We are a consumer garden brand and want a robotic lawn mower that finds its way by camera, for small family gardens.
Our customers won't bury a boundary wire. A contract manufacturer will build it for us.

1. Volume is 30,000 a year. Price ex works is at most €260, with battery and without the charging station.
2. It mows 450 m² within a ten-hour day, charging included.
3. Cutting width is at least 180 mm. The owner sets the height at the mower's panel, at least from 35 to 70 mm, with no hand near the blades.
4. The blades turn at 2,800 rpm, and follow bumps in the lawn without digging in.
5. It works on slopes of 18 degrees.
6. It runs 2.5 hours on a charge, on 18 V like our other tools, at a mean draw of 36 W.
7. It is no larger than 700 x 450 x 320 mm and no heavier than 13 kg, so that one person can carry it.
8. It fits our existing charging station: 24 V, 3 A, two contacts 39 mm apart and 130 mm above the ground, which enter the nose from ahead.
9. It lives outdoors from -20 to 50 °C, and is hosed down: IP56.
10. It meets EN 50636-2-107. It notices a bump from any side. The blades stand still within 2 seconds of a lift or a press on the stop button.
11. A dealer can change blades and battery with hand tools.

The maker runs moulding, press and machine shops, electronics assembly and final assembly. Its suppliers offer castings, sheet metal, extrusions, thermoforming, powder metal, rubber, springs, die cutting, motors, batteries and standard parts.

---

**What the lawn asks**

I plan for 11.5 kg, or 113 N. On 18 degrees the slope takes 113 x 0.31 = 35 N, and rolling in grass, at a tenth of the weight, 11 N more. With wheels of 235 mm that is 46 x 0.1175 = 5.4 N m, or 2.7 N m a wheel.

A 200 mm cut at 0.36 m/s sweeps about 260 m² an hour. If half is lost to overlap and turns, 450 m² take 3.5 hours: two charges in one day.

**Which end drives**

Two driven wheels at the front steer by their difference in speed, and one caster trails. The alternative drives at the rear behind two front casters. It grips better uphill, but docking suffers. The charging contacts lie 187 mm ahead of my axle, so a heading error of one degree moves them 3.3 mm. With the layout reversed they would lie nearly twice as far out, and the contacts are only 11 mm wide. It also needs a second caster, which the price speaks against.

The battery goes into the tail. I estimate the centre of mass 94 mm behind the axle. Its moment, 113 x 0.094 = 10.6 N m, exceeds the 9 N m of both motors in full reverse, so on level ground the tail stays down. Only about 5 N are then left on the caster, less than its spring's 6 N, so reversing must be gentle or the lift sensor may stop the blades. With the 750 g pack over the axle the centre moves 19 mm forward and leaves 8.5 N m: the tail itself would lift.

**Wheels and gearmotors**

Each wheel has a 25 W brushless motor at 5,000 rpm with a 169:1 planetary gearbox: 30 rpm, 3 N m rated and 4.5 N m peak, against the 2.7 needed. A 6901 bearing in the mount steadies the output. About 40 N at the middle of the tyre, 47 mm from the gearbox's own bearing, loads it with 40 x 47 / 12 = 157 N, little for its size.

The drag of the gears alone can't be trusted to hold a mower that is switched off on a slope. Each motor therefore has a spring-applied brake of 25 mN m at its rear, which grips without power and when the stop latch trips. That is 0.025 x 169 = 4.2 N m at the wheel: twice the 35 x 0.1175 / 2 = 2.1 N m that 18 degrees ask for, and within the gearbox's peak. The tyres then need a friction of 35 / (107 - 14) = 0.38 with the nose downhill and 35 / 61 = 0.57 with it uphill, to be tested wet. Released, the two coils may take 2 of the 36 W.

The wheel is glass-filled PP, moulded over a sintered stainless hub. An M8 nut clamps the hub against the shaft's shoulder; plastic there would creep and loosen. At 60,000 a year, sintering gives hexagon and flatted bore without machining.

**Blades that give way**

A fixed steel bar of 200 x 40 x 2 mm would hold 18 J at 2,800 rpm and put it all into whatever it hits. Three blades of 2.5 g swing freely on a disc instead, and each carries under 1 J. Their tips run on a 200 mm circle. A 50 W motor (0.17 N m) drives the disc directly, which saves a belt and its bearings.

**A cutter that the ground can lift**

The blade motor stands in a cup that slides on two 8 mm rods and only rests on a carriage. A worm gearmotor and a Tr8x2 screw move the carriage from 30 to 80 mm at 3 mm/s with 50 N. The cutter weighs about 13 N, and the screw locks itself. The ground can push the cup up another 15 mm.

The shield's edge lies 4 mm above the blades, so by itself it would let them scalp a sharp crest before the cutter lifts. Twelve spaced runners under that edge reach 7.5 mm below the blades, and the ground lifts the cutter by them first. A skid plate of 168 mm, level with the runners, turns freely on a ball bearing under the disc and carries the cutter on across the crest.

The rods stand 74 mm behind the spindle, and a bump under the shield's front edge pushes 180 mm away from them. In a 45 mm guide such a push jams once friction exceeds 45 / (2 x 180) = 0.125. Dry plain bushes come too close, so I use long linear ball bearings.

An EPDM bellows closes the gap round the cup. I estimate that it holds back 5 N at the lowest cut, under half the cutter's weight; this needs a test in the cold.

**A shell that feels a bump**

A separate front bumper would miss knocks from side and rear. So the whole shell floats on four rubber posts of 2.7 N/mm each, and two magnets over Hall sensors inside the sealed chassis report any shift. The posts' feet also rise 5 mm on sleeves, which shows a lift by the shell.

The shell moves 8 mm astern, because only about 10 mm are free round the wheels. The posts then hold ½ x 10.8 x 8² = 0.35 J. At full speed the 10 kg behind them carry 0.65 J. The mower therefore slows for what its camera sees. Unseen objects drive the posts against fences, and at 9 mm the comb meets buffers on the tub.

**Keeping water out**

A tub and a lid enclose most of the electronics. A silicone seal of 3.75 mm sits in a 3 mm groove. It needs 1.8 N/mm over some 1.36 m, or about 135 N for each of 18 screws. Gearmotors sit on rubber gaskets with lip seals on their shafts, the battery hatch on foam, and a membrane vent evens out the pressure.

**Materials and moulds**

Nearly all large pieces are injection moulded. Thermoforming has cheaper tools, but the shell carries 24 bosses and seats that would have to be bonded on. Most visible pieces are ASA, for sunlight. Tub, cup and lift bridge are glass-filled PP, the lid is PC-ABS, skirt and comb are PP, and the bumper lip is TPE. Walls run from about 2 to 4 mm with draft, and slides form the charging opening, the gearmotor seats and the battery bay. Gaskets are die cut, and the disc's hub is turned from aluminium.

**Power, boards and leads**

The pack is 18 V, 5 Ah: 90 Wh. A charger board turns the station's 24 V into 21 V at 2.8 A, so a charge takes about two hours and a half with its tail. The main board carries the drivers. Vision, display, lamp and four Hall boards sit where they work.

The stop cap sinks 5 mm over two sensors. Either channel trips a latch that shorts both wheel motors and the blade motor without software. Either sensor of the caster, which drops 5 mm in a lift, does the same to the blade motor.

Most leads from the tail run along the tub's walls behind fences. The blade motor's lead hangs in a loop that follows the lift.

**Assembly and service**

Caster, drives, bellows, lift and cutter go into the tub, then boards and seal. The lid comes complete with its deck, then battery and hatch. The shell is lowered over the deck and held by four screws from below. Wheels, shield, disc and skid plate come last.

Blades come off from below with a hex key, through openings in the skid plate. For the battery, four screws and two sealed plugs free the shell, and four more screws open the hatch.

**Check against the brief**

1. Price: not costed, so €260 isn't shown; parts, tools and assembly must be priced before release. One caster, direct blade drive, sintered hubs and moulded structure serve it; two wheel brakes and a skid plate add to it.
2. 450 m² in a day: met on paper on gentle ground, about 6 hours with one recharge; the route is to be tested. Steep strips add their climbs, which at 0.15 m/s take 0.36 / 0.15 = 2.4 times as long as the mowing: a lawn steep all over could take 3.5 + 2.4 x 3.5 = 11.9 hours of driving alone, and miss the ten. With a tenth of it steep, 3.5 + 0.84 = 4.3 hours of driving and one recharge make 6.8 hours. Is that enough for your customers' gardens, or shall we work out faster climbs?
3. Cut: met, 200 mm wide and 30 to 80 mm high, set by motor.
4. Blades: 2,800 rpm met; 15 mm of float, to be tested on rough lawn. Runners and skid plate keep the blades off a crest; streaks in the cut and knocks on the runners are to be tested.
5. Slope: torque met straight uphill, 2.7 of 3 N m; turns there draw on the peak. Grip is to be tested: uphill the drive wheels keep only about 54% of the weight and need a friction of 0.75. Downhill the caster's load falls to about 14 N, so braking must be gentle or the lift sensor trips. Grass can't be counted on for 0.75, so the controller has steep strips mown downhill and climbed in reverse, blades still: the wheels then need 46 / (107 - 14) = 0.49, to be tested wet. The camera can't see astern, so the mower backs up gently, only over ground it has just seen, and at no more than 0.15 m/s: that is ½ x 10 x 0.15² = 0.11 J, and in a knock at the tail the posts give 5 mm and hold ½ x 10.8 x 5² = 0.14 J.
6. Run time: not shown. A new pack at 36 W gives 90 / 36 = 2.5 hours, with no reserve for ageing, cold or the way back to the station. Thick grass will shorten it. The brakes' coils take 2 W of that; whether all else stays within 34 W is to be tested. The pack's ten cells hold 2.5 Ah each and must give way to cells that hold more.
7. Size and mass: met, within about 617 x 408 x 288 mm, and 11.5 kg.
8. Charging station: met, contacts 39 mm apart at 130 mm, and a charge of 21 x 2.8 = 59 W, before losses, from its 24 x 3 = 72 W.
9. Climate: missed in part, since charging is locked out below 2 and above 45 °C. IP56 and knocks on cold PP are to be tested. May it wait for milder hours to charge, or shall we work out a heater and hardier cells?
10. Safety: bumps against the shell are sensed from all sides, but a low object that touches only a wheel doesn't move it; the standard and the 2-second stop are to be tested. The controller therefore takes a jump in a wheel motor's current as a bump too, at a threshold to be tested.
11. Service: met, though the shell must come off for the battery.

One more point is open: the camera rides on the floating shell, so it shifts against the inertial unit in a bump. How the controller leaves out pictures taken while the Hall sensors report a shift has still to be worked out. Finding the way without a wire isn't shown either, and needs trials on real lawns.

The model that follows has neither faster climbs nor a heater and hardier cells, nor a pack with reserve. Your answers on points 2 and 9, the costing, the larger pack, the camera, and the tests of brakes and bellows and under points 2, 4, 5, 6, 9 and 10, hold up its release.

design.py (build123d, millimetres) builds the pieces and their assembly, and ends with product, the parts list, where each made piece names the folder of its shop programs. Its other words: bodies: what moves as one, the first standing still; joins: how the copies of a body hold; joints: a tree, each at 0 in the pose drawn; stops: copies that meet at the end of a range; couples: gears, screws, belts and cables; rolls: how it runs on the floor; springs: their two ends; cables: drawn only; order: each copy with the way it comes from, and how far; show: about six seconds of the product at work; along: threaded on before the wire is fixed; yearly: how many are made in a year; spec: the ratings, loads, sizes and flows of such a product; drives: what moves each axis; unit: two parts of one bought reducer or screw. Part 1 of 4:

FILE: design.py
"""Robotic lawn mower with camera: two driven front wheels, a caster, a floating blade disc and a floating bumper shell."""
from functools import cache
from math import cos, hypot, radians, sin, tan

from build123d import *

# The nose points to -y; the origin lies on the ground under the middle of the axle.

# ---- Screws in plastic: boss, pilot and clearance diameters
BOSS, PILOT, CLEAR = 8.6, 3.1, 4.5  # for 3.9 thread-forming screws
S_BOSS, S_PILOT, S_CLEAR = 6.4, 2.3, 3.4  # for 2.9
T_BOSS, T_PILOT, T_CLEAR = 5.2, 1.8, 2.5  # for 2.2
INSERT_D, INSERT_L = 5, 6  # the catalogue's hole for a heat-set insert M4, whose larger knurl melts into it
MAGNET_SEAT = 6.1  # for a 6 x 3 magnet, glued with its north pole toward the sensor
FOAM_T, FOAM_GAP = 2, 1.35  # the deck's foam gasket, as cut and as fitted

# ---- Inside corners of the mouldings: half the wall where two walls meet, about a quarter at a rib's root or where another piece sits close
THICK_R, WALL_R, THIN_R, ROOT_R, SEAT_R = 2, 1.5, 1.2, 0.9, 0.6

# ---- Floating shell. Each line runs from the middle of the tail along the left side to the middle of the nose.
SHELL_WALL, BAND_WALL, SKIRT_WALL = 3.4, 3, 3.4
HEM = [(0, 389, 143), (58, 385, 142), (108, 375, 141), (142, 352, 140), (158, 312, 138), (167, 257, 136), (176, 203, 134), (187, 160, 133), (198, 120, 135),
       (211, 65, 185), (212, 0, 225), (210, -65, 180), (200, -122, 110), (192, -162, 104), (167, -188, 106), (123, -202, 107), (64, -207, 107), (0, -209, 107)]
CREASE = [(0, 378, 188), (55, 375, 188), (103, 365, 188), (134, 344, 189), (149, 308, 193), (158, 255, 197), (164, 202, 201), (173, 160, 203), (181, 120, 219),
          (185, 68, 243), (187, 0, 256), (189, -68, 245), (186, -122, 220), (174, -160, 194), (151, -183, 176), (113, -194, 166), (60, -201, 162), (0, -203, 161)]
RIDGE = [(0, 376, 189), (55, 373, 189), (102, 363, 189), (132, 343, 190), (147, 307, 194), (156, 255, 198), (159, 202, 204), (153, 160, 220), (149, 120, 239),
         (146, 66, 258), (144, 0, 267), (138, -58, 260), (129, -100, 247), (117, -126, 237), (100, -141, 230), (76, -149, 226), (42, -152, 224), (0, -153, 223)]
CHAMFER_IN = [1.5] * 6 + [2, 3, 4, 5, 6, 7, 8, 9, 10, 10, 10, 10]  # the chamfer from the ridge down to the band
CHAMFER_DOWN = [0.3] * 6 + [1.5, 3, 4, 5, 6, 8, 10, 10, 9, 7, 6, 6]
CROWN = 0.045  # how far the shoulder bulges, as a share of its width
FLANGE_IN, FLANGE_DOWN = [25, 25, 23, 22, 20, 18] + [16] * 12, 3  # under the band
ARCH_R, ARCH_Z, NOSE_HEM_Z = 128, 116, 116
TAIL_Y, TAIL_HEM_Z, HEM_FALL = 388, 151, 0.042
GATE_PAD_Y = 387.1  # a flat on the hem of the tail, where the gate is cut off
PORT_W, PORT_H, PORT_R, PORT_Z = 98, 34, 11, 140  # charging opening
BUMP_TRAVEL, BUMP_AHEAD, BUMP_SIDE, SHELL_LIFT = 8, 5, 4, 5  # how far the shell gives astern, ahead, to each side and upward
BAND_TOP = [(0, 338, 235), (42, 336, 234), (78, 328, 233), (102, 313, 234), (114, 287, 237), (118, 246, 243), (119, 200, 249), (119, 158, 254), (118, 116, 259),
            (116, 68, 264), (113, 22, 269), (107, -12, 273), (98, -33, 275), (86, -45, 276), (70, -53, 277), (52, -57, 277), (28, -59, 277), (0, -60, 277)]
BAND_RIM, BAND_CREST, BAND_LIP_IN, BAND_LIP = 3.6, 4, [9, 9, 9, 7, 5] + [3.5] * 6 + [2.5, 2, 2, 1.5, 1, 1, 1], [7, 7, 7, 8, 9] + [11] * 13  # the lip passes over the deck when the shell is taken off
BAND_SCREWS = [(30, 358), (118, 332), (142, 240), (113, -92), (76, -127)]
BAND_SEAT_Z = [191, 192, 200, 235.5, 221]
SKIRT_TOP = [(0, 388, 153), (57, 384, 153), (107, 374, 152), (141, 351, 151), (157, 311, 149), (166, 257, 147), (175, 203, 145), (185, 165, 143), (192, 138, 142), (198, 108, 141)]
SKIRT_BELT = [(0, 388, 133), (58, 384, 132), (109, 375, 130), (143, 352, 128), (160, 311, 127), (172, 257, 127), (182, 203, 121), (190, 165, 105), (195, 138, 83), (199, 108, 81)]
SKIRT_SCOOP = [(0, 368, 103), (54, 365, 102), (100, 357, 100), (130, 339, 98), (146, 305, 98), (160, 255, 99), (173, 203, 99), (186, 165, 90), (195, 138, 80), (199, 108, 78)]
SKIRT_LIP = [(0, 384, 77), (58, 381, 76), (109, 372, 75), (145, 350, 75), (164, 311, 75), (178, 257, 76), (187, 203, 76), (192, 165, 76), (195, 138, 76), (199, 108, 75)]
SKIRT_HEM = [(0, 385, 66), (58, 382, 65), (110, 373, 64), (146, 351, 63), (165, 311, 61), (179, 257, 56), (188, 203, 53), (193, 165, 52), (196, 138, 51), (200, 108, 50)]
SKIRT_FOOT = [(420, 70, 0), (311, 64, 0), (230, 57.5, 0), (113, 53, 10), (123, 86, 0)]  # its lower edge, seen from the side
SKIRT_SCREWS = [(62, 354, 143), (143, 275, 141), (179, 160, 134)]
LIP_TOP = [(0, -208.5), (64, -206.5), (123, -201.5), (166, -187.5), (190, -163), (198, -131)]
LIP_EDGE = [(0, -229), (64, -226), (126, -219), (172, -203), (197, -172), (204, -131)]
LIP_TOP_Z, LIP_EDGE_Z, TRAY_Z, LIP_WALL, LIP_RIBS, RIB_H = NOSE_HEM_Z - 0.4, 101, 96, 3, 140, 0.5
LIP_SCREWS = [(56, -190), (128, -182.5), (178, -147)]
TRAY_WALL, TOOTH_PITCH, TOOTH_TIP_Z, TOOTH_SLOPE = 3, 28, 80, 14
TOOTH_Y, TOOTH_L = [-218, -217, -216, -213, -208, -199, -180, -156], [24, 24, 24, 22, 15, 14, 12, 19]  # fronts and lengths, from the middle outward
COMB_SCREWS = [(82, -174, 170), (156, -155, 188)]
POSTS, POST_D = [(146, 205), (138, -128)], 10  # the shell stands on four rubber posts
RUBBER_D, RUBBER_H, RUBBER_FOOT, RUBBER_HEAD, STUD_L = 15, 25, 6.5, 2, 8  # 2.7 N a mm each, sideways
STUD_ROOM, STUD_CAP_D, STUD_CAP_T = 2.5, 9, 2.5  # over each rear post a cap on the shell's flange leaves room beyond the stud's tip
SLEEVE_D, GUIDE_L, FENCE_T = 8, 9, 3  # under each post a sleeve slides up in an ear of the lid
BUMP_MAGNET = (88, -92)

# ---- Charging socket
SOCKET_Y, SOCKET_BACK_Y, SOCKET_WALL, SOCKET_W, SOCKET_H = -199, -165, 2.4, 86, 25
SOCKET_EAR = (58, -172, 122)
CONTACT_X, CONTACT_W, CONTACT_T, CONTACT_Z, CONTACT_TIP_Y = 19.5, 11, 0.6, 130, -187
CONTACT_BACK_Y, CONTACT_SCREW_Z, CONTACT_BEND_R, CONTACT_HOLE = -155, 141, 1.2, 3.2

# ---- Deck, in its own frame: z = 0 is its top, which falls toward the tail
DECK_Z, DECK_TILT, DECK_WALL, DECK_LIFT = 278.5, -2.5, 3, 24
DECK_EDGE = [(0, 321, -27), (48, 318, -27), (82, 307, -27), (101, 286, -24), (108, 250, -21), (108, 190, -17), (106, 120, -13), (102, 55, -10), (97, 8, -10), (87, -22, -10), (66, -37, -10), (35, -43, -10), (0, -45, -10)]
DECK_TOP = [(0, 287), (32, 285), (55, 276), (71, 258), (78, 230), (79, 180), (79, 120), (79, 65), (75, 22), (66, 0), (50, -10), (27, -15), (0, -16)]
HUMP_Y, HUMP_W, HUMP_L, HUMP_R, HUMP_H, HUMP_SLOPE, HUMP_BLENDS = 209, 104, 92, 32, 7, 48, (3, 8)
SLOTS, SLOT_PITCH, SLOT_W = 15, 7, 1.8
PANEL_Y, PANEL_W, PANEL_L, PANEL_R, PANEL_T = 44.5, 91, 83, 8, 0.8
LCD_Y, LCD_W, LCD_L = 27.5, 62, 37
OK_Y, OK_D, KEY_X, KEY_Y, KEY_W, KEY_L = 65, 24, 28, (57, 73), 17, 11
STOP_Y, STOP_W, STOP_L, STOP_R, STOP_H, STOP_TRAVEL = 117, 82, 45, 7, 10, 5
STOP_SPRING_X, STOP_MAGNET_X, STOP_STALK_D = 27, 5, 8.6
STOP_GUIDE_L, STOP_GUIDE_H, STOP_GUIDE_T, STOP_GUIDE_PLAY = 18, 8, 3, 0.2  # the cap's stalks slide between two ribs of the lid, so that it sinks when pressed on an edge
RAIN_Y, RAIN_D, RAIN_PIN_X = 274, 20, 3.5
SPOUT_Y, SPOUT_Z, SPOUT_D, SPOUT_BORE = 4.8, -14, 5.4, 3  # a spout on its low side empties the rain sensor's cup
DECK_SCREWS, SEAL_WASHER_T = [(66, 30), (70, 135), (66, 246)], 1.2
DISPLAY_Z, DISPLAY_W, DISPLAY_L, DISPLAY_Y, DISPLAY_SCREWS = -8, 92, 82, 43, [(42.5, 5.5), (42.5, 80.5)]

# ---- Camera pod: each face is a point and its outward direction, mirrored to the right side
HOOD_WALL, HOOD_R, FACE_WALL, LENS_Z, LAMP_X, LAMP_Z = 2.5, 5, 2.4, 247, 31, 244
HOOD_FRONT = [((0, -167, 262), (0, -0.44, 0.9)), ((58.5, -137, 225), (1, -0.02, 0.05)), ((29, -167, 262), (0.7, -0.45, 0.55)), ((34, -168, 258), (0.78, -0.62, 0.02))]
HOOD_REST = [((0, 0, 278), (0, 0, 1)), ((0, -125, 278), (0, 0.56, 0.83)), ((38, -128, 279), (0.81, 0.22, 0.55)), ((0, -168, 258), (0, -1, 0.02))]
POD_SEAM = ((0, -137, 224), (0, 0.645, -0.764))
HOOD_MOUTH = [(-200, 270), (-143, 247), (-125, 188), (-200, 188)]  # seen from the side
FACE_FRONT, FACE_FOOT, FACE_BACK_Y = ((0, -153, 250), (0, -0.99, -0.14)), ((0, -137, 226), (0, -0.06, -1)), -133.4
POD_PLAN = [(57.8, -137, 3), (57.8, -114, 6), (42.8, -96.4, 5)]
POD_Z, POD_WALL, POD_SCREWS, POD_GROMMET = 213.5, 3.2, [(46, -125), (34, -106.5)], (0, -112)  # it stands on a shelf of the shell
POD_LEAD_HOLE = 16  # in the shelf: the sealed plug of the pod's lead passes through it
POD_DRAIN = (0, -126)  # a hole in the shelf lets rain out, and clears the stub of the base's sprue
POD_LIP, POD_LAP, GLUE = 1.4, 3, 0.15  # hood and face lap into a rebate of the base
LAMP_W, LAMP_H, LAMP_BOARD_Y, CAMERA_SCREW_X = 21, 19, -142, 20

# ---- Drive wheel, in its own frame: z points outward from the tyre's inner face
WHEEL_R, TYRE_R, TYRE_W, WHEEL_X, LUGS, RIM_R, COVER_R = 117.5, 108, 38, 157, 16, 103, 99
WEB_Z, WEB_T, HUB_Z, DRUM_R, WHEEL_RIB_Z = 12, 3.5, -5, COVER_R + 1.1, 2
WHEEL_HUB_AF, WHEEL_SPIGOT_D, WHEEL_BOSS_R = 22, 16.6, 15.4  # the steel hub
DISH, BANK_Z, BANK_SLOPE = [(66, 25.5), (80, 29.5), (92, 37.5), (COVER_R, TYRE_W)], 28.5, 78
STAR_ARM = [(25.5, 95.5, 12), (-25.5, 95.5, 12), (-44, 25.4, 22)]
STAR_PAD = [(15, 33.5, 6), (21, 90, 6), (-21, 90, 6), (-15, 33.5, 6)]
STAR_Z, STAR_HUB_Z, STAR_HOLE, STAR_SCREW_R, COVER_WALL = 24, 33, 47, 36, 2.2
CAP_D, CAP_Z = 50, 39.5
STAR_COLLAR, COVER_LEAD_IN, COVER_BLEND = 5.8, 0.7, 6

# ---- Chassis
TUB_PLAN, TUB_WALL, TUB_DRAFT = [(124, -135, 35), (124, 235, 80), (96, 334, 28)], 4, 1.5
RIM_Z, RIM_OUT, RIM_T, GROOVE, GROOVE_DEPTH = 160, 9, 6.5, (0.1, 5.7), 3
FLOOR_Z, RAISED_Z, STEP_Y, GUARD_X, GUARD_Z = 84, 128, 31, 115, 66
RIM_LUGS = [(60, -149, -90), (138, -92, 0), (138, -45, 0), (138, 45, 0), (138, 110, 0), (138, 175, 0), (127, 277, 16), (106, 334, 46), (22, 348, 90)]  # each screw, and the way its lug points
RIM_SCREWS, LUG_R, LUG_ROOT, LUG_BOSS = [lug[:2] for lug in RIM_LUGS], 6.5, 12, 13
LID_WALL, SHELF_Z, DOME_PLAN, CUPOLA_GAP = 3.8, 196, [(84, -22, 22), (84, 258.3, 10)], 4.6
SEAT_X, SEAT_HOLE, MOUNT_SCREW, MOUNT_W, GASKET_T = 132.75, 47, 22, 57, 1.5
GEAR_FLANGE_D, GEAR_BOLT_R, SHAFT_D, SHAFT_END_D, SHAFT_FLATS, WHEEL_RATIO = 46, 19, 12, 10, 8.5, 169
BAY_W, BAY_H, BAY_Z, BAY_Y, BAY_MOUTH, BAY_WALL, BAY_DRAFT = 122, 41.5, 188.5, 262.3, 330.7, 3.5, 0.6  # the battery lies in the lid's tail, where it keeps the caster down; its bay opens astern
PACK_W, PACK_L, PACK_H, PACK_X = 96, 70, 38, -12  # ten 18650 cells, five in series by two
PACK_PLUG, PACK_PLUG_W, PACK_PLUG_L = (48.5, 315), 7, 14  # beside the pack, a finger's tip in from the mouth
HATCH_W, HATCH_H, HATCH_SCREWS = 142, 49, [(66.7, -17), (66.7, 17)]
MAIN_Z, MAIN_W, MAIN_L, MAIN_Y, MAIN_SCREWS = 146, 170, 124, 6, [(79, -50), (79, 62), (16, -50), (16, 62)]
CHARGER, CHARGER_Z, CHARGER_W, CHARGER_L, CHARGER_SCREWS = (-14, -88), 99, 60, 56, [(x, y) for x in (-35, 8) for y in (-110, -66)]
VISION_Z, VISION_W, VISION_L, VISION_Y, VISION_SCREWS = 184, 96, 56, -66, [(43, -89), (43, -43)]
HALL_W, HALL_L, HALL_X, HALL_SCREW_X, BOARD_T, HALL_GAP = 44, 18, 4, 17.5, 1.6, 3
DOCK_SOCKET, POD_SOCKET, SOCKET_HOLE, RAIN_GROMMET, VENT, WIRE_PITCH = (66, -58), (-66, -58), 12, (-82, 284), (-102, -40), 3.2
TRAY_BACK_Y, BUFFER_X, BUFFER_Y = -160, (30, 88), -143.6

# ---- Cutting unit; z = 0 of its own frame is the plane of the blades
CUT_Y, CUT_HEIGHT, CUT_MIN, CUT_MAX, FLOAT = 142, 55, 30, 80, 15
TURRET_R, TURRET_Z, CLAMP_SCREW_R, BELLOWS_T = 60, 150, 74, 1.6
CUP_R, CUP_Z, CUP_TOP, CUP_WALL, ARM_T, MOTOR_BOLT_R, SHIELD_SCREW_R = 42, 34, 135, 3.2, 4, 19, 36
SHIELD_R, SHIELD_Z, SHIELD_WALL = 106.5, 31.5, 3
SKID_R, SKID_Z, SKID_T, RUNNERS = 84, -7.5, 3, 12  # the skid plate under the disc, and runners under the shield's edge that reach as low
SKID_BEARING_Z, SKID_BEARING_L = 1, 7  # a 608 on the end of the spindle
DISC_R, DISC_Z, HUB_SEAT_Z, HUB_BOLT_R, PIVOT_R = 86, 0.9, 15, 13.5, 73.5
BLADE_L, BLADE_W, BLADE_T, BLADE_EYE, BLADE_HOLE = 35, 18, 0.6, 9, 6.3  # the common 35 x 18 mower blade
RODS, ROD_D, ROD_Z, ROD_SEAT, BRIDGE_Z = [(38, 216), (-38, 216), (-27, 247)], 8, RAISED_Z + TUB_WALL, 4.5, 254
BRIDGE_PLAN, LEGS, LEG_Z = [(75, 172, 8.9), (75, 232, 8.9), (44, 232, 8), (38, 254, 6)], [(66, 181), (66, 223)], 156
LEAD_Y, LEAD_PITCH, FLOAT_POST_Y, LIFT_MOTOR_Z, LIFT_EARS = 244, 2, 220, 134, [(-6, 266), (20, 266)]

# ---- Caster
CASTER_Y, CASTER_R, CASTER_W, TRAIL, STEM_D, CASTER_BEARING_Z = 312, 35, 34, 20, 10, 110
CASTER_SPRING_D, CASTER_SPRING_WIRE = 16.4, 0.9
CASTER_DROP, CASTER_SCREWS, CASTER_FLANGE_T, WELL_TOP = 5, [(31, CASTER_Y - 10), (31, CASTER_Y + 10)], 4, 143
FORK_TOP, FORK_WALL, FORK_GAP, AXLE_D = 80, 4.4, 39, 8

# ---- Where the plugs stand on the main board
PLUGS = {"battery": (34, -48), "charge": (56, -48), "charge control": (70, -42), "vision": (-38, -49), "left bumper": (78, -28), "right bumper": (-78, -34), "left motor": (77, 8), "right motor": (-77, 8),
         "blade motor": (-36, 60), "lift motor": (36, 61), "home": (60, 61), "display": (0, 61), "stop": (-62, 61), "rain": (-78, 40), "caster": (78, 40)}
CHARGER_PLUGS = {"dock": (9, -75.5), "main": (9, -86.5), "control": (-12, -110)}
VISION_PLUGS, CHIP_Y, DISPLAY_PLUG_Y = {"main": (30, -86), "camera": (0, -90), "lamps": (-22, -90)}, -64, 46  # on the vision and display boards

DECK = Location((0, 0, DECK_Z), (DECK_TILT, 0, 0))
CUTTER = Location((0, CUT_Y, CUT_HEIGHT))
ARM_Z = CUT_HEIGHT + CUP_TOP - ARM_T
UP = Vector(0, 0, 1)


# ---------------------------------------------------------------- shapes that many pieces share
def pairs(points):
    """Each point and its mirror image on the right side."""
    return [(s * p[0], *p[1:]) for p in points for s in (1, -1)]


def around(r, count, start=0):
    return [(r * cos(radians(start + 360 * k / count)), r * sin(radians(start + 360 * k / count))) for k in range(count)]


def whole(half):
    """A plan from its left half."""
    return [*half, *((-x, *rest) for x, *rest in half[::-1])]


def oblong(w, h, r, x=0, y=0):
    return [(x + w / 2, y - h / 2, r), (x + w / 2, y + h / 2, r), (x - w / 2, y + h / 2, r), (x - w / 2, y - h / 2, r)]


def turned_by(corners, angle):
    c, s = cos(radians(angle)), sin(radians(angle))
    return [(x * c - y * s, x * s + y * c, r) for x, y, r in corners]


def outline(corners, z=0, grow=0):
    """Corners (x, y, radius), counter-clockwise, as a rounded wire that stands out by grow."""
    points, bends = [Vector(x, y, z) for x, y, _ in corners], []
    for k, p in enumerate(points):
        a, b = (p - points[k - 1]).normalized(), (points[(k + 1) % len(points)] - p).normalized()
        out, turn = (a.cross(UP) + b.cross(UP)) / (1 + a.dot(b)), a.cross(b).Z
        r = corners[k][2] and max(corners[k][2] + (grow if turn > 0 else -grow), 0.3)
        p, run = p + out * grow, r * abs(turn) / (1 + a.dot(b))
        bends.append((p - a * run, a, p + b * run, r))
    edges = []
    for k, (start, way, end, r) in enumerate(bends):
        edges += [Edge.make_tangent_arc(start, way, end)] if r else []
        edges.append(Edge.make_line(end, bends[(k + 1) % len(bends)][0]))
    return Wire(edges)


def joined(faces):
    solid = Solid(Shell(faces))
    return solid.fix() if solid.volume > 0 else Solid(solid.wrapped.Reversed()).fix()


def between(a, b):
    """The ruled solid between two flat wires of like edges."""
    return joined([Face(a), Face(b), *(Face.make_surface_from_curves(e, f) for e, f in zip(a.order_edges(), b.order_edges()))])


def block(corners, z0, z1, grow=0, draft=1):
    """A drafted extrusion: the plan at z0, narrowing toward z1."""
    if not draft:
        return Solid.extrude(Face(outline(corners, z0, grow)), UP * (z1 - z0))
    return Solid.make_loft([outline(corners, z0, grow), outline(corners, z1, grow - abs(z1 - z0) * tan(radians(draft)))], ruled=True)


def peg(x, y, z0, z1, d, draft=1):
    """A drafted pin: diameter d at z0, narrowing toward z1 (widening, if the draft is negative)."""
    at, h = Plane((x, y, z0), x_dir=(1, 0, 0), z_dir=UP * (z1 - z0)), abs(z1 - z0)
    return Solid.make_cone(d / 2, d / 2 - h * tan(radians(draft)), h, at) if draft else Solid.make_cylinder(d / 2, h, at)


def boss(x, y, tip, root, d=BOSS):
    return peg(x, y, tip, root, d, -0.75)


def pilot(x, y, mouth, floor, d=PILOT):
    return peg(x, y, mouth, floor, d, 0 if abs(floor - mouth) < 8 else 0.55)


def rib(a, b, z0, z1, t=2.4, draft=0.6):
    way = (Vector(*b) - Vector(*a)).normalized().cross(UP) * t / 2
    return block([(p.X, p.Y, 0) for p in (Vector(*a) + way, Vector(*b) + way, Vector(*b) - way, Vector(*a) - way)], z0, z1, draft=draft)


def turned(profile):
    """A profile of (radius, z) revolved about z."""
    return Solid.revolve(Face(Wire.make_polygon([(r, 0, z) for r, z in profile])), 360, Axis.Z)


def across(corners, half=300, grow=0):
    """A side view of (y, z, radius) extruded along x."""
    return Plane.YZ * block(corners, -half, half, grow, 0)


def faceted(faces, wall=0, centre=(0, 0, 0)):
    """What lies behind all of these flat faces and their mirror images, less a wall."""
    solid = Solid.make_box(400, 400, 400, Plane(Vector(centre) - (200, 200, 200)))
    for (x, y, z), (a, b, c) in faces:
        for s in (1, -1) if a else (1,):
            normal = Vector(s * a, b, c).normalized()
            solid = solid.split(Plane(Vector(s * x, y, z) - normal * wall, z_dir=normal), Keep.BOTTOM)
    return solid


def ways(line, closed=True):
    """The direction of a half line at each of its points."""
    flip = lambda p: Vector(-p.X, p.Y, p.Z)
    long = [flip(line[1]), *line, flip(line[-2]) if closed else line[-1]]
    return [(b - a).normalized() for a, b in zip(long, long[2:])]


def shifted(line, inward=0, up=0, closed=True):
    """A half line moved in and up, by one size or by one for each point."""
    line, each = [Vector(p) for p in line], lambda v: v if isinstance(v, list) else [v] * len(line)
    return [p + t.cross(UP).normalized() * i + UP * u for p, t, i, u in zip(line, ways(line, closed), each(inward), each(up))]


def level(line, z, inward=0):
    return [Vector(p.X, p.Y, z) for p in shifted(line, inward)]


def crowned(low, high, share):
    """The line half way up a face that bulges."""
    middle = [(a + b) / 2 for a, b in zip(low, high)]
    return [p + (b - a).cross(t) * share for p, a, b, t in zip(middle, low, high, ways(middle))]


def behind(lines, wall, closed=True):
    """The lines of the inside of a skin."""
    out = []
    for k, line in enumerate(lines):
        row = []
        for i, t in enumerate(ways(line, closed)):
            normals = [(lines[j + 1][i] - lines[j][i]).cross(t).normalized() for j in (k - 1, k) if 0 <= j < len(lines) - 1]
            row.append(line[i] - (normals[0] + normals[-1]) * (wall / (1 + normals[0].dot(normals[-1]))))
        out.append(row)
    return out


def eased(before, line, after, run):
    """The three lines of a blend in place of a crease; the middle one is smooth."""
    start, end = ([p + (q - p) * min(run / (q - p).length, 0.4) for p, q in zip(line, side)] for side in (before, after))
    return [start, [(a + p * 2 + b) / 4 for a, p, b in zip(start, line, end)], end]


def spans(line, closed=True):
    """The control points of the smooth curve through a half line and its mirror image, four for each span."""
    right = [Vector(-p.X, p.Y, p.Z) for p in line[:0:-1]]
    points = [*line, *right[1:]] if closed else [*right, *line]
    n = len(points)
    slopes = [Vector()] * n
    for _ in range(12):
        slopes = [((points[(k + 1) % n] - points[k - 1]) * 3 - slopes[k - 1] - slopes[(k + 1) % n]) / 4 for k in range(n)]
        if not closed:
            slopes[0], slopes[-1] = ((points[1] - points[0]) * 3 - slopes[1]) / 2, ((points[-1] - points[-2]) * 3 - slopes[-2]) / 2
    return [(points[k], points[k] + slopes[k] / 3, points[(k + 1) % n] - slopes[(k + 1) % n] / 3, points[(k + 1) % n]) for k in range(n - (not closed))]


def sculpted(lines, smooth=(), ring=False, closed=True):
    """A solid lofted through the lines, with a crease at each but the smooth ones. It ends flat, or closes on itself as a ring."""
    lines = [[p * 2 - (a + b) / 2 for p, a, b in zip(line, lines[k - 1], lines[k + 1])] if k in smooth else line for k, line in enumerate(lines)]
    nets, breaks = [spans(line, closed) for line in lines], [k for k in range(len(lines)) if k not in smooth]
    strips = [nets[a:b + 1] for a, b in zip(breaks, breaks[1:])] + [[nets[-1], nets[0]]] * ring
    faces = [Face.make_bezier_surface(list(patch)) for strip in strips for patch in zip(*strip)]
    if not closed:
        faces += [Face(Wire.make_polygon([net[k][k] for net in nets])) for k in (0, -1)]
    elif not ring:
        faces += [Face(Wire([Edge.make_bezier(*span) for span in net])) for net in (nets[0], nets[-1])]
    return joined(faces)


def clipped(solids, room):
    """Bosses and ribs, ended inside the wall that they stand on."""
    return Compound(solids) - (Solid.make_box(600, 800, 500, Plane((-300, -300, -100))) - room)


def creases(part, side, where, least=30):
    """The edges where faces meet in a hollow (side -1) or a ridge (side 1), picked by their middles."""
    uses, found = {}, []
    for face in part.faces():
        for edge in face.edges():
            uses.setdefault(edge, []).append(face)
    for edge, faces in uses.items():
        p = edge @ 0.5
        if len(faces) == 2 and where(p):
            a, b = (face.normal_at(p) for face in faces)
            found += [edge] * (a.get_angle(b) > least and a.cross(b).dot(edge % 0.5) * side > 0)
    return found


def hollows(part, where=lambda p: True):
    return creases(part, -1, where)


def roots(part, where=lambda p: True):
    """Where ribs and bosses stand on a wall, but for the short edges across a rib."""
    return [edge for edge in hollows(part, where) if edge.length > 4]


def ridges(part, where=lambda p: True):
    return creases(part, 1, where)


def at_z(*levels):
    return lambda p: any(abs(p.Z - z) < 0.01 for z in levels)


def rounded(solid, r, where=lambda p: True, least=30):
    """With its ridges rounded. Those of a room become the inside corners of the piece."""
    return solid.fillet(r, creases(solid, 1, where, least))


# ---------------------------------------------------------------- floating shell
def hem_z(y):
    return TAIL_HEM_Z - (TAIL_Y - y) * HEM_FALL


def shell_lines(wall=0):
    hem, crease, ridge = shifted(HEM), shifted(CREASE), shifted(RIDGE)
    foot = shifted(ridge, CHAMFER_IN, [-d for d in CHAMFER_DOWN])
    flange = shifted(foot, FLANGE_IN, -FLANGE_DOWN)
    if not wall:
        return [hem, crease, crowned(crease, ridge, CROWN), ridge, foot, flange]
    narrow = [(r - c).length < 12 for r, c in zip(ridge, crease)]  # at the tail the shoulder is no wider than the wall
    ridge, foot = ([w if n else p for p, w, n in zip(line, shifted(crease, by, 0.7), narrow)] for line, by in ((ridge, 8), (foot, 12)))
    return behind([hem, crease, crowned(crease, ridge, CROWN), ridge, foot, flange], wall)[:-1] + [shifted(flange, 0, -wall)]


@cache
def under_shell():
    """All that lies below the middle of the shell's wall."""
    lines = shell_lines(SHELL_WALL / 2)
    return sculpted([level(lines[0], 60, -2), *lines, [Vector(p.X * 0.5, 110 + (p.Y - 110) * 0.7, 215) for p in lines[-1]]], smooth=(3,))


def under_hem(grow=0):
    """The shell's lower edge from the side: tail, wheel arch and nose."""
    arch = Plane.YZ * peg(0, ARCH_Z, -300, 300, 2 * (ARCH_R + grow), 0)
    nose = [(-ARCH_R + 1, NOSE_HEM_Z + 16, 0), (-ARCH_R - 2, NOSE_HEM_Z, 8), (-300, NOSE_HEM_Z, 0)]
    return arch + across([(-300, -40, 0), (460, -40, 0), (460, hem_z(460), 0), (0, hem_z(0), 0), *nose], grow=grow)


def port(y0, y1, grow=0, draft=0, w=PORT_W, h=PORT_H):
    """The charging opening's outline, from y0 to y1."""
    return Plane.XZ * block(oblong(w, h, PORT_R, 0, PORT_Z), -y0, -y1, grow, draft)


def port_mouth():
    return port(-214, -194, 3.5, 25)


def band_seats():
    return pairs([(*p, z) for p, z in zip(BAND_SCREWS, BAND_SEAT_Z)])


def pod_shelf(grow=0):
    return block(whole(POD_PLAN), POD_Z + 1.8, POD_Z - SHELL_WALL - 2 * grow, 3 + grow)


def pod_pocket(grow=0):
    return block(whole(POD_PLAN), POD_Z - grow, 240, grow - 0.45, -1)


def make_shell():
    screws, post_z = pairs(COMB_SCREWS + SKIRT_SCREWS), RIM_Z + LID_WALL + RUBBER_H
    hem, crease, crown, ridge, foot, flange = shell_lines(SHELL_WALL)
    inner = [hem, *eased(hem, crease, crown, WALL_R), crown, *eased(crown, ridge, foot, WALL_R), foot, flange]  # round behind crease and ridge
    with BuildPart() as shell:
        add(sculpted(shell_lines() + inner[::-1], smooth=(2, 9, 11, 13), ring=True))
        add([pod_shelf(), block(oblong(9, 2.4, 0.5, 0, GATE_PAD_Y - 1.2), TAIL_HEM_Z - 0.5, TAIL_HEM_Z + 2.8)])
        add([under_hem(), port_mouth(), pod_pocket()], mode=Mode.SUBTRACT)
        add([peg(x, y, POD_Z - 5, POD_Z + 1, d, 0) for x, y, d in [*((*p, CLEAR) for p in pairs(POD_SCREWS)), (*POD_GROMMET, POD_LEAD_HOLE), (*POD_DRAIN, 6)]], mode=Mode.SUBTRACT)
        # Bosses for comb and skirt, and the four posts
        add(clipped([boss(x, y, z, z + 85, BOSS - 0.6) for x, y, z in screws] + [boss(x, y, post_z, 245, POST_D) for x, y in pairs(POSTS)], under_shell()))
        fillet(roots(shell, lambda p: any(hypot(abs(p.X) - x, p.Y - y) < 7 for x, y, *_ in COMB_SCREWS + POSTS[1:])), ROOT_R)  # those in the nose, which take the knocks
        add([boss(x, y, post_z + STUD_L + STUD_ROOM + STUD_CAP_T, post_z + INSERT_L, STUD_CAP_D) for x, y in pairs(POSTS[:1])])
        # Seats for the band's screws
        add([Pos(p) * turned([(0, -9), (5.6, -9), (5.75, -1.5), (5.7, 1), (0, 1)]) for p in band_seats()])
        seat = turned([(0, -14), (3.6, -14), (3.2, -3), (S_CLEAR / 2, -3), (S_CLEAR / 2, 0), (4, 0), (4.3, 6), (0, 6)])
        cores = [pilot(x, y, z, z + (24 if y > 200 else 31)) for x, y, z in screws] + [pilot(x, y, post_z, post_z + INSERT_L + 1.5, INSERT_D) + peg(x, y, post_z, post_z + 46, 4.9, 0.7) for x, y in pairs(POSTS)]
        add(clipped(cores, Pos(0, 0, -1) * under_shell()), mode=Mode.SUBTRACT)
        add([peg(x, y, post_z, post_z + STUD_L + STUD_ROOM, 4.9, 0.7) for x, y in pairs(POSTS[:1])], mode=Mode.SUBTRACT)
        add([Pos(p) * seat for p in band_seats()] + [pilot(x, y, 204, z + 26, 4.6) for x, y, z in pairs(SKIRT_SCREWS[:2])], mode=Mode.SUBTRACT)
    return shell.part


def band_lines(wall=0):
    edge, top = shifted(shell_lines()[4], 0.4, 0.5), shifted(BAND_TOP)
    rim, crest = shifted(edge, 0.15, BAND_RIM), shifted(top, BAND_CREST)
    lines = [rim, crowned(rim, top, CROWN / 2), top, crest, shifted(crest, BAND_LIP_IN, [-d for d in BAND_LIP])]
    if not wall:
        return lines
    start = [r + (e - r) * min(1, wall / BAND_WALL * 1.8) for r, e in zip(rim, edge)]
    return [start, *behind(lines, wall)[1:-1], shifted(lines[-1], -wall * 0.8, -wall * 0.3)]


@cache
def under_band():
    lines = band_lines(BAND_WALL / 2)[:-1] + band_lines(0.2)[-1:]
    return sculpted([level(lines[0], 150, -8), *lines, [Vector(p.X * 0.6, 135 + (p.Y - 135) * 0.8, 235) for p in lines[-1]]], smooth=(2,))


def make_band():
    magnet_z, (start, crown, top, crest, lip) = SHELF_Z + 2, band_lines(BAND_WALL)
    inner = [start, crown, *eased(crown, [(a + b + UP) / 2 for a, b in zip(top, crest)], lip, 2 * WALL_R), lip]  # round under the crest
    with BuildPart() as band:
        add(sculpted(band_lines() + inner[::-1], smooth=(1, 7, 9), ring=True))
        add(block(whole([(POD_PLAN[0][0], -170, 3), *POD_PLAN[1:]]), 190, 290, 0.25, -1), mode=Mode.SUBTRACT)
        # Screw bosses, and two stalks for the bumper's magnets
        add(clipped([boss(x, y, z, z + 40, S_BOSS) for x, y, z in band_seats()] + [boss(x, y, magnet_z, 275, 9) for x, y in pairs([BUMP_MAGNET])], under_band()))
        cores = [pilot(x, y, z, z + 16, S_PILOT + 0.05) for x, y, z in band_seats()]
        cores += [pilot(x, y, magnet_z, magnet_z + 3, MAGNET_SEAT) + pilot(x, y, magnet_z, magnet_z + 52, 5.6) for x, y in pairs([BUMP_MAGNET])]
        add(clipped(cores, Pos(0, 0, -0.7) * under_band()), mode=Mode.SUBTRACT)
    return band.part


def skirt_lines(wall=0):
    lines = [shifted(line, closed=False) for line in (SKIRT_HEM, SKIRT_LIP, SKIRT_SCOOP, SKIRT_BELT, SKIRT_TOP)]
    return [[Vector(p.X, p.Y if k < len(line) - 1 else SKIRT_TOP[-1][1], p.Z) for k, p in enumerate(line)] for line in behind(lines, wall, False)]


def over_skirt(drop=0):
    return across([(0, hem_z(0) - 0.3 - drop, 0), (460, hem_z(460) - 0.3 - drop, 0), (460, 300, 0), (0, 300, 0)])


def under_skirt(grow=0):
    return across([(90, 20, 0), (420, 20, 0), *SKIRT_FOOT, (90, 86, 0)], grow=grow)


def make_skirt():
    with BuildPart() as skirt:
        add(sculpted(skirt_lines() + skirt_lines(SKIRT_WALL)[::-1], ring=True, closed=False))
        add(over_skirt(), mode=Mode.SUBTRACT)
        add(Plane.YZ * peg(0, ARCH_Z, -300, 300, 2 * ARCH_R, 0), mode=Mode.SUBTRACT)
        add(under_skirt(), mode=Mode.SUBTRACT)
        # Six tabs under the shell's bosses
        lines = skirt_lines(SKIRT_WALL / 2)
        room = sculpted([*lines[3:], *(shifted(line, 45, closed=False)[:-1] + [line[-1] - (45, 0, 0)] for line in lines[:2:-1])], ring=True, closed=False)
        for x, y, z in pairs(SKIRT_SCREWS):
            tab = Plane.XZ * block(oblong(30 if abs(x) > 100 else 44, 2.6, 0, x + (9 if x > 100 else -9 if x < -100 else 0), z - 1.4), 7 - y, -y - 100, draft=-0.55)
            add(tab & room)
            add(peg(x, y, z - 6, z + 2, CLEAR, 0), mode=Mode.SUBTRACT)
    return skirt.part


def bow(half, z, inward=0):
    """The plan of the nose's lip as an open curve."""
    line = [Vector(-x, y, z) for x, y in half]
    line = shifted(line, inward, closed=False)
    line[-1] = Vector(line[-1].X, half[-1][1], z)
    return Edge.make_spline([Vector(-p.X, p.Y, z) for p in line[:0:-1]] + line, parameters=list(range(2 * len(line) - 1)))


def bowed(half0, z0, in0, half1, z1, in1):
    a, b = bow(half0, z0, in0), bow(half1, z1, in1)
    return Solid.make_loft([Wire([c, Edge.make_line(c @ 1, c @ 0)]) for c in (a, b)], ruled=True)


def ribbed(half, z, lead):
    """The lip's plan with its ribs, which begin lead further on."""
    crest, root, steps = bow(half, z), bow(half, z, RIB_H * 1.3), 2 * LIP_RIBS
    places = [0, *((k + 3 + lead * (1 - (2 * k / steps - 1) ** 8)) / (steps + 6) for k in range(steps + 1)), 1]
    return Wire.make_polygon([(root if k % 2 == 0 and 0 < t < 1 else crest) @ t for k, t in enumerate(places)])


def lip_room(wall=LIP_WALL):
    return [bowed(LIP_EDGE, TRAY_Z - 1, wall, LIP_EDGE, LIP_EDGE_Z - 1, wall + 0.1), bowed(LIP_EDGE, LIP_EDGE_Z - 1, wall + 0.1, LIP_TOP, LIP_TOP_Z - wall, wall - 1)]


def make_lip():
    with BuildPart() as lip:
        add(between(ribbed(LIP_EDGE, LIP_EDGE_Z, 0), ribbed(LIP_TOP, LIP_TOP_Z, 5)))
        add(bowed(LIP_EDGE, TRAY_Z, -0.3, LIP_EDGE, LIP_EDGE_Z, -0.1))
        for room in lip_room():
            add(room, mode=Mode.SUBTRACT)
        # The flange inside the shell
        add(bowed(LIP_TOP, 108, 22, LIP_TOP, 118, 22), mode=Mode.SUBTRACT)
        add([peg(x, y, 108, 118, S_CLEAR, 0) for x, y in pairs(LIP_SCREWS)] + [peg(x, y, 108, 118, 20, 0) for x, y, _ in pairs(COMB_SCREWS)], mode=Mode.SUBTRACT)
    return lip.part


def teeth(wall=0):
    top, places = TRAY_Z + (TRAY_WALL + 1 if wall else 1), [(k + 0.5) * TOOTH_PITCH for k in range(6)] + [176, 188]  # the last two follow the corner
    return [block(oblong(7, long, 1.5, s * x, front + long / 2), TOOTH_TIP_Z + wall, top, -0.75 * wall, -TOOTH_SLOPE) for x, front, long in zip(places, TOOTH_Y, TOOTH_L) for s in (1, -1)]


def comb_towers(wall=0):
    return [peg(x, y, z - wall, TRAY_Z + (-1 if wall else 1), 14 - 2 * wall, -1.5) for x, y, z in pairs(COMB_SCREWS)]


def make_comb():
    ear_x, ear_y, ear_z = SOCKET_EAR
    with BuildPart() as comb:
        add(bowed(LIP_EDGE, TRAY_Z, LIP_WALL + 0.3, LIP_EDGE, TRAY_Z + TRAY_WALL, LIP_WALL + 0.4))
        add(block(whole([(130, TRAY_BACK_Y, 10), (146, -144, 10), (172, -140, 5), (172, -100, 0)]), 90, 105, draft=0), mode=Mode.SUBTRACT)
        add([block(oblong(16, 12, 2, s * x, BUFFER_Y - BUMP_TRAVEL - 6.4), TRAY_Z, TRAY_Z + TRAY_WALL, draft=2) for x in BUFFER_X for s in (1, -1)])  # tongues that meet the tub's buffers
        add(teeth())
        add(teeth(2.2), mode=Mode.SUBTRACT)
        # Towers to the shell, bosses for lip and socket
        add(comb_towers())
        add(comb_towers(2.6), mode=Mode.SUBTRACT)
        add([peg(x, y, z - 4, z + 1, CLEAR, 0) for x, y, z in pairs(COMB_SCREWS)], mode=Mode.SUBTRACT)
        seats = pairs([(x, y, LIP_TOP_Z - LIP_WALL) for x, y in LIP_SCREWS] + [(ear_x, ear_y, ear_z)])
        add([boss(x, y, z, TRAY_Z + 1, S_BOSS) for x, y, z in seats])
        add([pilot(x, y, z, TRAY_Z + 4, S_PILOT) for x, y, z in seats], mode=Mode.SUBTRACT)
    return comb.part


def socket_body(wall):
    """The charging recess, grown by a wall."""
    mouth = port(SOCKET_Y - 6, SOCKET_Y + 4, 4.2 + wall * 1.1, 22.8, SOCKET_W, SOCKET_H)
    return mouth + port(SOCKET_Y - 2, SOCKET_BACK_Y + wall, wall + 0.1, 1, SOCKET_W, SOCKET_H)


def before_socket(shift=0):
    """What lies in front of the socket's rim, which leans like the nose."""
    return across([(-260, 100, 0), (SOCKET_Y - 4.2 + shift, 100, 0), (SOCKET_Y + 3.6 + shift, 180, 0), (-260, 180, 0)])


def make_socket():
    ear_x, ear_y, ear_z = SOCKET_EAR
    floor = PORT_Z - SOCKET_H / 2
    with BuildPart() as socket:
        add(socket_body(SOCKET_WALL))
        add([Plane.XZ * block(oblong(24, 3, 0, s * (ear_x - 6), ear_z + 1.5), -ear_y + 6, -ear_y - 6, draft=0.5) for s in (1, -1)])  # ears
        add([Plane.XZ * block(oblong(3, 9, 0, s * 41, ear_z + 4.5), -SOCKET_Y + 4, -ear_y - 6, draft=0.5) for s in (1, -1)])
        add(rounded(socket_body(0), THIN_R, lambda p: p.Y > SOCKET_BACK_Y - 0.1), mode=Mode.SUBTRACT)
        add(Plane.XZ * block(oblong(2.4, 6, 0, 0, floor + 2), -SOCKET_BACK_Y - 1, -CONTACT_TIP_Y + 2, draft=0.7))  # rib between the contacts
        add(before_socket(), mode=Mode.SUBTRACT)
        for s in (1, -1):  # a boss and a slot for each contact
            add(Plane.XZ * boss(s * CONTACT_X, CONTACT_SCREW_Z, -CONTACT_BACK_Y, -SOCKET_BACK_Y - 1, S_BOSS))
            add(Plane.XZ * pilot(s * CONTACT_X, CONTACT_SCREW_Z, -CONTACT_BACK_Y, -CONTACT_BACK_Y + 9, S_PILOT), mode=Mode.SUBTRACT)
            add(Plane.XZ * block(oblong(CONTACT_W + 0.6, 2.8, 0, s * CONTACT_X, CONTACT_Z + CONTACT_T - 1.4), 160, 167, draft=0), mode=Mode.SUBTRACT)
            add(peg(s * ear_x, ear_y, ear_z - 1, ear_z + 4, S_CLEAR, 0), mode=Mode.SUBTRACT)
    return socket.part


CONTACT_FLAT, CONTACT_LEG, CONTACT_NOSE, CONTACT_DIP = CONTACT_BACK_Y - CONTACT_BEND_R - CONTACT_TIP_Y, 15, 2, 30


def make_contact():
    """Lies along +x from the root of its dipped tip; its leg stands up at the back."""
    t, r = CONTACT_T, CONTACT_BEND_R
    with BuildPart() as contact:
        with BuildSketch(Plane.XZ):
            with BuildLine():
                dip = CenterArc((0, -r), r + t / 2, 90, CONTACT_DIP)
                Line(dip @ 1, dip @ 1 + (dip % 1) * CONTACT_NOSE)
                Line((0, t / 2), (CONTACT_FLAT, t / 2))
                knee = CenterArc((CONTACT_FLAT, r + t), r + t / 2, -90, 90)
                Line(knee @ 1, (CONTACT_FLAT + r + t / 2, CONTACT_LEG))
            trace(line_width=t)
        extrude(amount=CONTACT_W / 2, both=True)
        add(Plane.YZ * peg(0, CONTACT_SCREW_Z - CONTACT_Z, CONTACT_FLAT, CONTACT_FLAT + 3, CONTACT_HOLE, 0), mode=Mode.SUBTRACT)
    return contact.part


# ---------------------------------------------------------------- deck
def deck_lines(wall=0):
    edge, top = shifted(DECK_EDGE), shifted(DECK_TOP)
    lines = [edge, crowned(edge, top, CROWN / 2), top, shifted(top, 10)]
    inner = behind(lines, wall)
    return lines[:3] if not wall else [shifted(edge, -0.05, -min(wall * 2, DECK_WALL * 1.1)), inner[1], [Vector(p.X, p.Y, -wall) for p in inner[2]]]


def hump(wall=0):
    return block(oblong(HUMP_W, HUMP_L, HUMP_R, 0, HUMP_Y), HUMP_H - wall, -wall - 1, -wall / 2, -HUMP_SLOPE)


def keys(z0, z1, grow=0, draft=0):
    return [peg(0, OK_Y, z0, z1, OK_D + 2 * grow, draft), *(block(plan, z0, z1, grow, draft) for plan in KEY_PLANS)]


STOP_PLAN, PANEL_PLAN, LCD_PLAN = oblong(STOP_W, STOP_L, STOP_R, 0, STOP_Y), oblong(PANEL_W, PANEL_L, PANEL_R, 0, PANEL_Y), oblong(LCD_W, LCD_L, 1, 0, LCD_Y)
DISPLAY_PLAN, WINDOW_PLAN = oblong(DISPLAY_W, DISPLAY_L, 3, 0, DISPLAY_Y), oblong(LCD_W - 0.3, LCD_L - 0.3, 1, 0, LCD_Y)
KEY_PLACES, KEY_PLAY = pairs([(KEY_X, y) for y in KEY_Y]), 0.3
KEY_PLANS = [oblong(KEY_W, KEY_L, 4, x, y) for x, y in KEY_PLACES]


def deck_slots():
    return [block(oblong(SLOT_W, 14, 0.7, x, -44 + x * x / 620), -20, 0, draft=0) for x in ((k - SLOTS // 2) * SLOT_PITCH for k in range(SLOTS))]


def make_deck():
    outer, inner, foot = deck_lines(), deck_lines(DECK_WALL), -DECK_LIFT
    with BuildPart() as deck:
        add(sculpted([*outer[::-1], *inner], smooth=(1, 4)))
        add(hump())
        for z, r in zip((0, HUMP_H), HUMP_BLENDS):
            fillet([e for e in deck.edges() if abs(e.center().Z - z) < 0.01 and (e.center() - (0, HUMP_Y, z)).length < 0.65 * HUMP_W], r)
        add(rounded(hump(DECK_WALL), HUMP_BLENDS[1] - DECK_WALL, at_z(HUMP_H - DECK_WALL)), mode=Mode.SUBTRACT)
        add(deck_slots(), mode=Mode.SUBTRACT)
        # Bezel and window of the stop cap, recess for the panel, hole for the rain sensor
        add(block(STOP_PLAN, -0.5, 1.5, 3.6, 35))
        add(block(STOP_PLAN, -5, 3, 0.3, 0), mode=Mode.SUBTRACT)
        add(block(PANEL_PLAN, -PANEL_T, 1, 0.2, 0), mode=Mode.SUBTRACT)
        add([*keys(-5, 0, KEY_PLAY), block(LCD_PLAN, -5, 0, -2, 0), peg(0, RAIN_Y, -5, 3, RAIN_D - 2.9, 0)], mode=Mode.SUBTRACT)
        # A wall round the display board, and the bosses
        add(block(DISPLAY_PLAN, -2.5, foot + FOAM_GAP, 3.6, 0.75) - block(DISPLAY_PLAN, -2, foot, 1.2, -0.75))
        add([boss(x, y, foot, -2.5, BOSS - 0.6) for x, y in pairs(DECK_SCREWS)] + [boss(x, y, DISPLAY_Z, -2.5, T_BOSS) for x, y in pairs(DISPLAY_SCREWS)])
        add([pilot(x, y, foot, -4) for x, y in pairs(DECK_SCREWS)] + [pilot(x, y, DISPLAY_Z, -2.4, T_PILOT) for x, y in pairs(DISPLAY_SCREWS)], mode=Mode.SUBTRACT)
    return deck.part


def make_panel():
    with BuildPart() as panel:
        add(block(PANEL_PLAN, 0, PANEL_T, draft=0))
        add([*keys(-1, 2, KEY_PLAY), block(LCD_PLAN, -1, 2, draft=0)], mode=Mode.SUBTRACT)
    return panel.part


def make_display_window():
    with BuildPart() as window:
        add(block(WINDOW_PLAN, 0, PANEL_T, draft=0))
    return window.part


MAT_PLAN = oblong(80, 35, 7.5, 0, OK_Y)  # its border is bonded under the deck and seals the keys

def make_key_mat():
    with BuildPart() as mat:
        add(block(MAT_PLAN, DISPLAY_Z, -DECK_WALL, draft=1))
        add(keys(-DECK_WALL - 1, 0.8, 0, 2))
        add(keys(DISPLAY_Z, -DECK_WALL - 0.6, 1.7, 2), mode=Mode.SUBTRACT)  # thin webs over the switches
        add([peg(x, y, -DECK_WALL - 0.5, DISPLAY_Z + 2.8, 4, 2) for x, y in [(0, OK_Y), *KEY_PLACES]])
    return mat.part


def stop_body(wall=0):
    """Upright to its shoulder, and chamfered from there."""
    plan, foot, shoulder, top = oblong(STOP_W, STOP_L, STOP_R + wall / 2, 0, STOP_Y), -DECK_WALL - 2.5 - wall, 4 - wall * 0.4, STOP_H - wall
    draft = wall + (shoulder - foot) * tan(radians(0.75))
    return Solid.make_loft([outline(plan, foot, -wall), outline(plan, shoulder, -draft), outline(plan, top, -draft - (top - shoulder) * tan(radians(40)))], ruled=True)


def make_stop_cap():
    tip, stalks = -DECK_LIFT + STOP_TRAVEL, (STOP_MAGNET_X, -STOP_MAGNET_X)
    with BuildPart() as cap:
        add(stop_body())
        fillet(cap.faces().sort_by(Axis.Z)[-1].edges(), 3)
        add(block(oblong(STOP_W + 7, STOP_L - 12, 2, 0, STOP_Y), -DECK_WALL - 2.5, -DECK_WALL, draft=0))  # flange under the deck
        add(rounded(stop_body(2.4), THIN_R, lambda p: p.Z > 0), mode=Mode.SUBTRACT)
        add([rib((-2, STOP_Y), (2, STOP_Y), STOP_H - 2, tip, 3), *(boss(x, STOP_Y, tip, STOP_H - 2, STOP_STALK_D) for x in stalks)])  # stalks for the two magnets
        fillet(hollows(cap, at_z(STOP_H - 2.4)), SEAT_R)
        add([pilot(x, STOP_Y, tip, tip + 3, MAGNET_SEAT) + pilot(x, STOP_Y, tip, STOP_H - 3, 5) for x in stalks], mode=Mode.SUBTRACT)
        add([peg(x, STOP_Y, STOP_H - 2, STOP_H - 8, 7.6, 3) for x in (STOP_SPRING_X, -STOP_SPRING_X)])
        add([peg(x, STOP_Y, STOP_H - 8, STOP_H - 2.4, 4, 1) for x in (STOP_SPRING_X, -STOP_SPRING_X)], mode=Mode.SUBTRACT)
    return cap.part


SPRING_D, SPRING_WIRE, SPRING_L = 10, 0.8, DECK_LIFT + STOP_H - 2.4


def make_stop_spring():
    return ring_of(SPRING_D - 2 * SPRING_WIRE, SPRING_D, 0, SPRING_L)


def rain_drain():
    return pilot(0, SPOUT_Y, SPOUT_Z, -3, SPOUT_BORE)


def make_rain_cup():
    r = RAIN_D / 2
    with BuildPart() as cup:
        add(turned([(0, -3), (r - 3.6, -3), (r - 3, 1.2), (r - 0.2, 1.2), (r, 0), (r - 1.5, 0), (r - 1.5, -3), (r - 1.6, -6), (0, -6)]))
        add(boss(0, SPOUT_Y, SPOUT_Z, -5, SPOUT_D))
        add([rain_drain(), *(peg(x, 0, -7, 0, 2.06, 0) for x in (RAIN_PIN_X, -RAIN_PIN_X))], mode=Mode.SUBTRACT)
    return cup.part


# ---------------------------------------------------------------- camera pod
POD = (0, -130, 250)


def under_seam(shift=0):
    return faceted([(POD_SEAM[0], tuple(-v for v in POD_SEAM[1]))], -shift, POD)


def hood_mouth(grow=0):
    return across([(y, z, 0) for y, z in HOOD_MOUTH[::-1]], 100, grow)


def pod_base_body(wall=0):
    return block(whole(POD_PLAN), 266 + wall, POD_Z + wall, -wall, 0.75)


def pod_lap():
    """What stands in the rebate of the base, with room for the glue."""
    return pod_base_body(POD_LIP + GLUE) - under_seam(-POD_LAP)


def make_hood():
    facets, behind_face = HOOD_FRONT + HOOD_REST, block(oblong(200, 100, 0, 0, FACE_BACK_Y + GLUE + 50), 200, 300, draft=0)
    blank, plan = block(oblong(200, 200, 0, 0, -130), 200, 300, draft=0), [Vector(x, y, 220) for x, y, _ in whole(POD_PLAN)]
    with BuildPart() as hood:
        add(faceted(facets, 0, POD) & blank)
        fillet([e for e in hood.edges() if e.center().Z > 240], HOOD_R)
        add(under_seam(), mode=Mode.SUBTRACT)
        add(pod_lap() & under_seam() & behind_face)  # tongue
        # The room for the face, and behind it a narrower one that follows the base
        front = faceted(facets, HOOD_WALL, POD) & blank
        back = front & faceted([(a, (b - a).cross(UP).normalized() + UP * 0.01) for a, b in zip(plan[:3], plan[1:])], POD_WALL + 0.3, POD)
        add(rounded(front, HOOD_R - HOOD_WALL, lambda p: p.Z > 240, 10) - behind_face, mode=Mode.SUBTRACT)
        add(rounded(back, THIN_R, lambda p: p.Z > 210 and p.Y > -140, 10) & behind_face, mode=Mode.SUBTRACT)
        add(hood_mouth(), mode=Mode.SUBTRACT)
    return hood.part


def face_body(wall=0):
    return faceted(HOOD_FRONT, HOOD_WALL + 0.05 + wall, POD) & faceted([FACE_FRONT, FACE_FOOT], wall, POD) & faceted([((0, FACE_BACK_Y + wall, 0), (0, 1, 0))], 0, POD)


FACE = Plane(FACE_FRONT[0], x_dir=(1, 0, 0), z_dir=FACE_FRONT[1])
LAMPS = [FACE.location * Pos(s * LAMP_X, LAMP_Z - FACE_FRONT[0][2], -1) for s in (1, -1)]
LAMP_PLAN, WINDOW_Y = oblong(LAMP_W, LAMP_H, 2.5), -149.5


def funnel(wall=0):
    """The recess round the lens."""
    return Plane.XZ * block(oblong(24, 22, 2, 0, LENS_Z - 1), -WINDOW_Y - wall, 158, wall * 0.7, -40)


def make_pod_face():
    with BuildPart() as face:
        add(face_body())
        fillet(ridges(face, lambda p: p.Z > 240 and p.Y < FACE_BACK_Y - 0.1 and FACE.to_local_coords(p).Z < -0.1), HOOD_R - HOOD_WALL)  # under the hood
        add(rounded(face_body(FACE_WALL), THIN_R, lambda p: p.Y < FACE_BACK_Y + FACE_WALL - 0.1), mode=Mode.SUBTRACT)
        add(funnel(2.2) & face_body(FACE_WALL / 2))
        add([(Plane.XZ * boss(s * CAMERA_SCREW_X, LENS_Z, -LAMP_BOARD_Y, 156, S_BOSS - 0.6)) & face_body(FACE_WALL / 2) for s in (1, -1)])
        add(funnel(), mode=Mode.SUBTRACT)
        add([at * block(LAMP_PLAN, 0, 2, 0.45, -12) for at in LAMPS], mode=Mode.SUBTRACT)
        add([Plane.XZ * peg(x, z, 140, 160, d, 0) for x, z, d in ((0, LENS_Z, 15), (LAMP_X, LAMP_Z + 2, 8), (-LAMP_X, LAMP_Z + 2, 8))], mode=Mode.SUBTRACT)
        add([Plane.XZ * pilot(s * CAMERA_SCREW_X, LENS_Z, -LAMP_BOARD_Y, -LAMP_BOARD_Y + 7.6, S_PILOT) for s in (1, -1)], mode=Mode.SUBTRACT)
        add(under_seam(), mode=Mode.SUBTRACT)
        add(pod_lap() & block(oblong(110, 20, 0, 0, FACE_BACK_Y - 10), 200, FACE_FOOT[0][2] + FACE_WALL / 2, draft=0))  # tongue
    return face.part


def make_lamp_lens():
    with BuildPart() as lens:
        add(block(LAMP_PLAN, 0, 1, draft=2))
        add(block(oblong(6, 10, 2.9, 0, 2), 0.5, 2, draft=35))
    return lens.part


def make_pod_base():
    with BuildPart() as base:
        add(pod_base_body())
        add([pod_base_body(POD_WALL), pod_base_body(POD_LIP) - under_seam(-POD_LAP - GLUE)], mode=Mode.SUBTRACT)
        add(under_seam(), mode=Mode.INTERSECT)
        # Blind bosses, and the hole of a grommet
        add([boss(x, y, POD_Z + 12.5, POD_Z + 1, BOSS - 0.6) for x, y in pairs(POD_SCREWS)])
        add([pilot(x, y, POD_Z, POD_Z + 10.5) for x, y in pairs(POD_SCREWS)] + [peg(*POD_GROMMET, POD_Z - 1, POD_Z + 4, 9, 0)], mode=Mode.SUBTRACT)
    return base.part


# ---------------------------------------------------------------- drive wheel
def rim_drum(r):
    """The drum is widest at the web, where its mould parts."""
    return [(r - 0.15, 1.2), (r, WEB_Z), (r - 0.3, TYRE_W - 1.6)]


def keyed_bore(z0, z1):
    return peg(0, 0, z0, z1, SHAFT_END_D + 0.06, 0) & block(oblong(SHAFT_FLATS + 0.06, 20, 0), z0, z1, draft=0)


def hub_hexagon(z0, z1):
    return block([(x, y, 1.5) for x, y in around(WHEEL_HUB_AF / 2 / cos(radians(30)), 6)], z0, z1, draft=0)


def wheel_hub_body():
    return hub_hexagon(HUB_Z, WEB_Z) + peg(0, 0, WEB_Z, WEB_Z + WEB_T, WHEEL_SPIGOT_D, 7)


def make_wheel_hub():
    """The nut, tightened to 10 N m, clamps it against the shaft's shoulder, and the flats drive it; its hexagon passes the torque to the wheel at 3.5 MPa"""
    with BuildPart() as hub:
        add(wheel_hub_body())
        add(keyed_bore(HUB_Z, WEB_Z + WEB_T), mode=Mode.SUBTRACT)
    return hub.part


def make_wheel():
    top, inside = WEB_Z + WEB_T, DRUM_R
    with BuildPart() as wheel:
        add(turned([(0, HUB_Z), (WHEEL_BOSS_R - 0.3, HUB_Z), (WHEEL_BOSS_R, WEB_Z), (inside, WEB_Z), (inside + 0.15, 1.2), *rim_drum(RIM_R), (inside + 0.3, TYRE_W - 1.6), (inside, top), (0, top)]))
        # Ribs, the room of the hub and three screw holes
        add([rib(a, b, WEB_Z + 0.5, WHEEL_RIB_Z, 2.6) for a, b in zip(around(WHEEL_BOSS_R - 1, 12, 15), around(inside + 1, 12, 15))])
        add(turned([(59, WEB_Z + 0.5), (59.15, WHEEL_RIB_Z), (61.35, WHEEL_RIB_Z), (61.5, WEB_Z + 0.5)]))
        fillet(hollows(wheel, lambda p: p.Z > WHEEL_RIB_Z + 1), WALL_R)
        add(wheel_hub_body(), mode=Mode.SUBTRACT)
        add([peg(x, y, WEB_Z - 1, top + 1, CLEAR, 0) for x, y in around(STAR_SCREW_R, 3, 30)], mode=Mode.SUBTRACT)
    return wheel.part
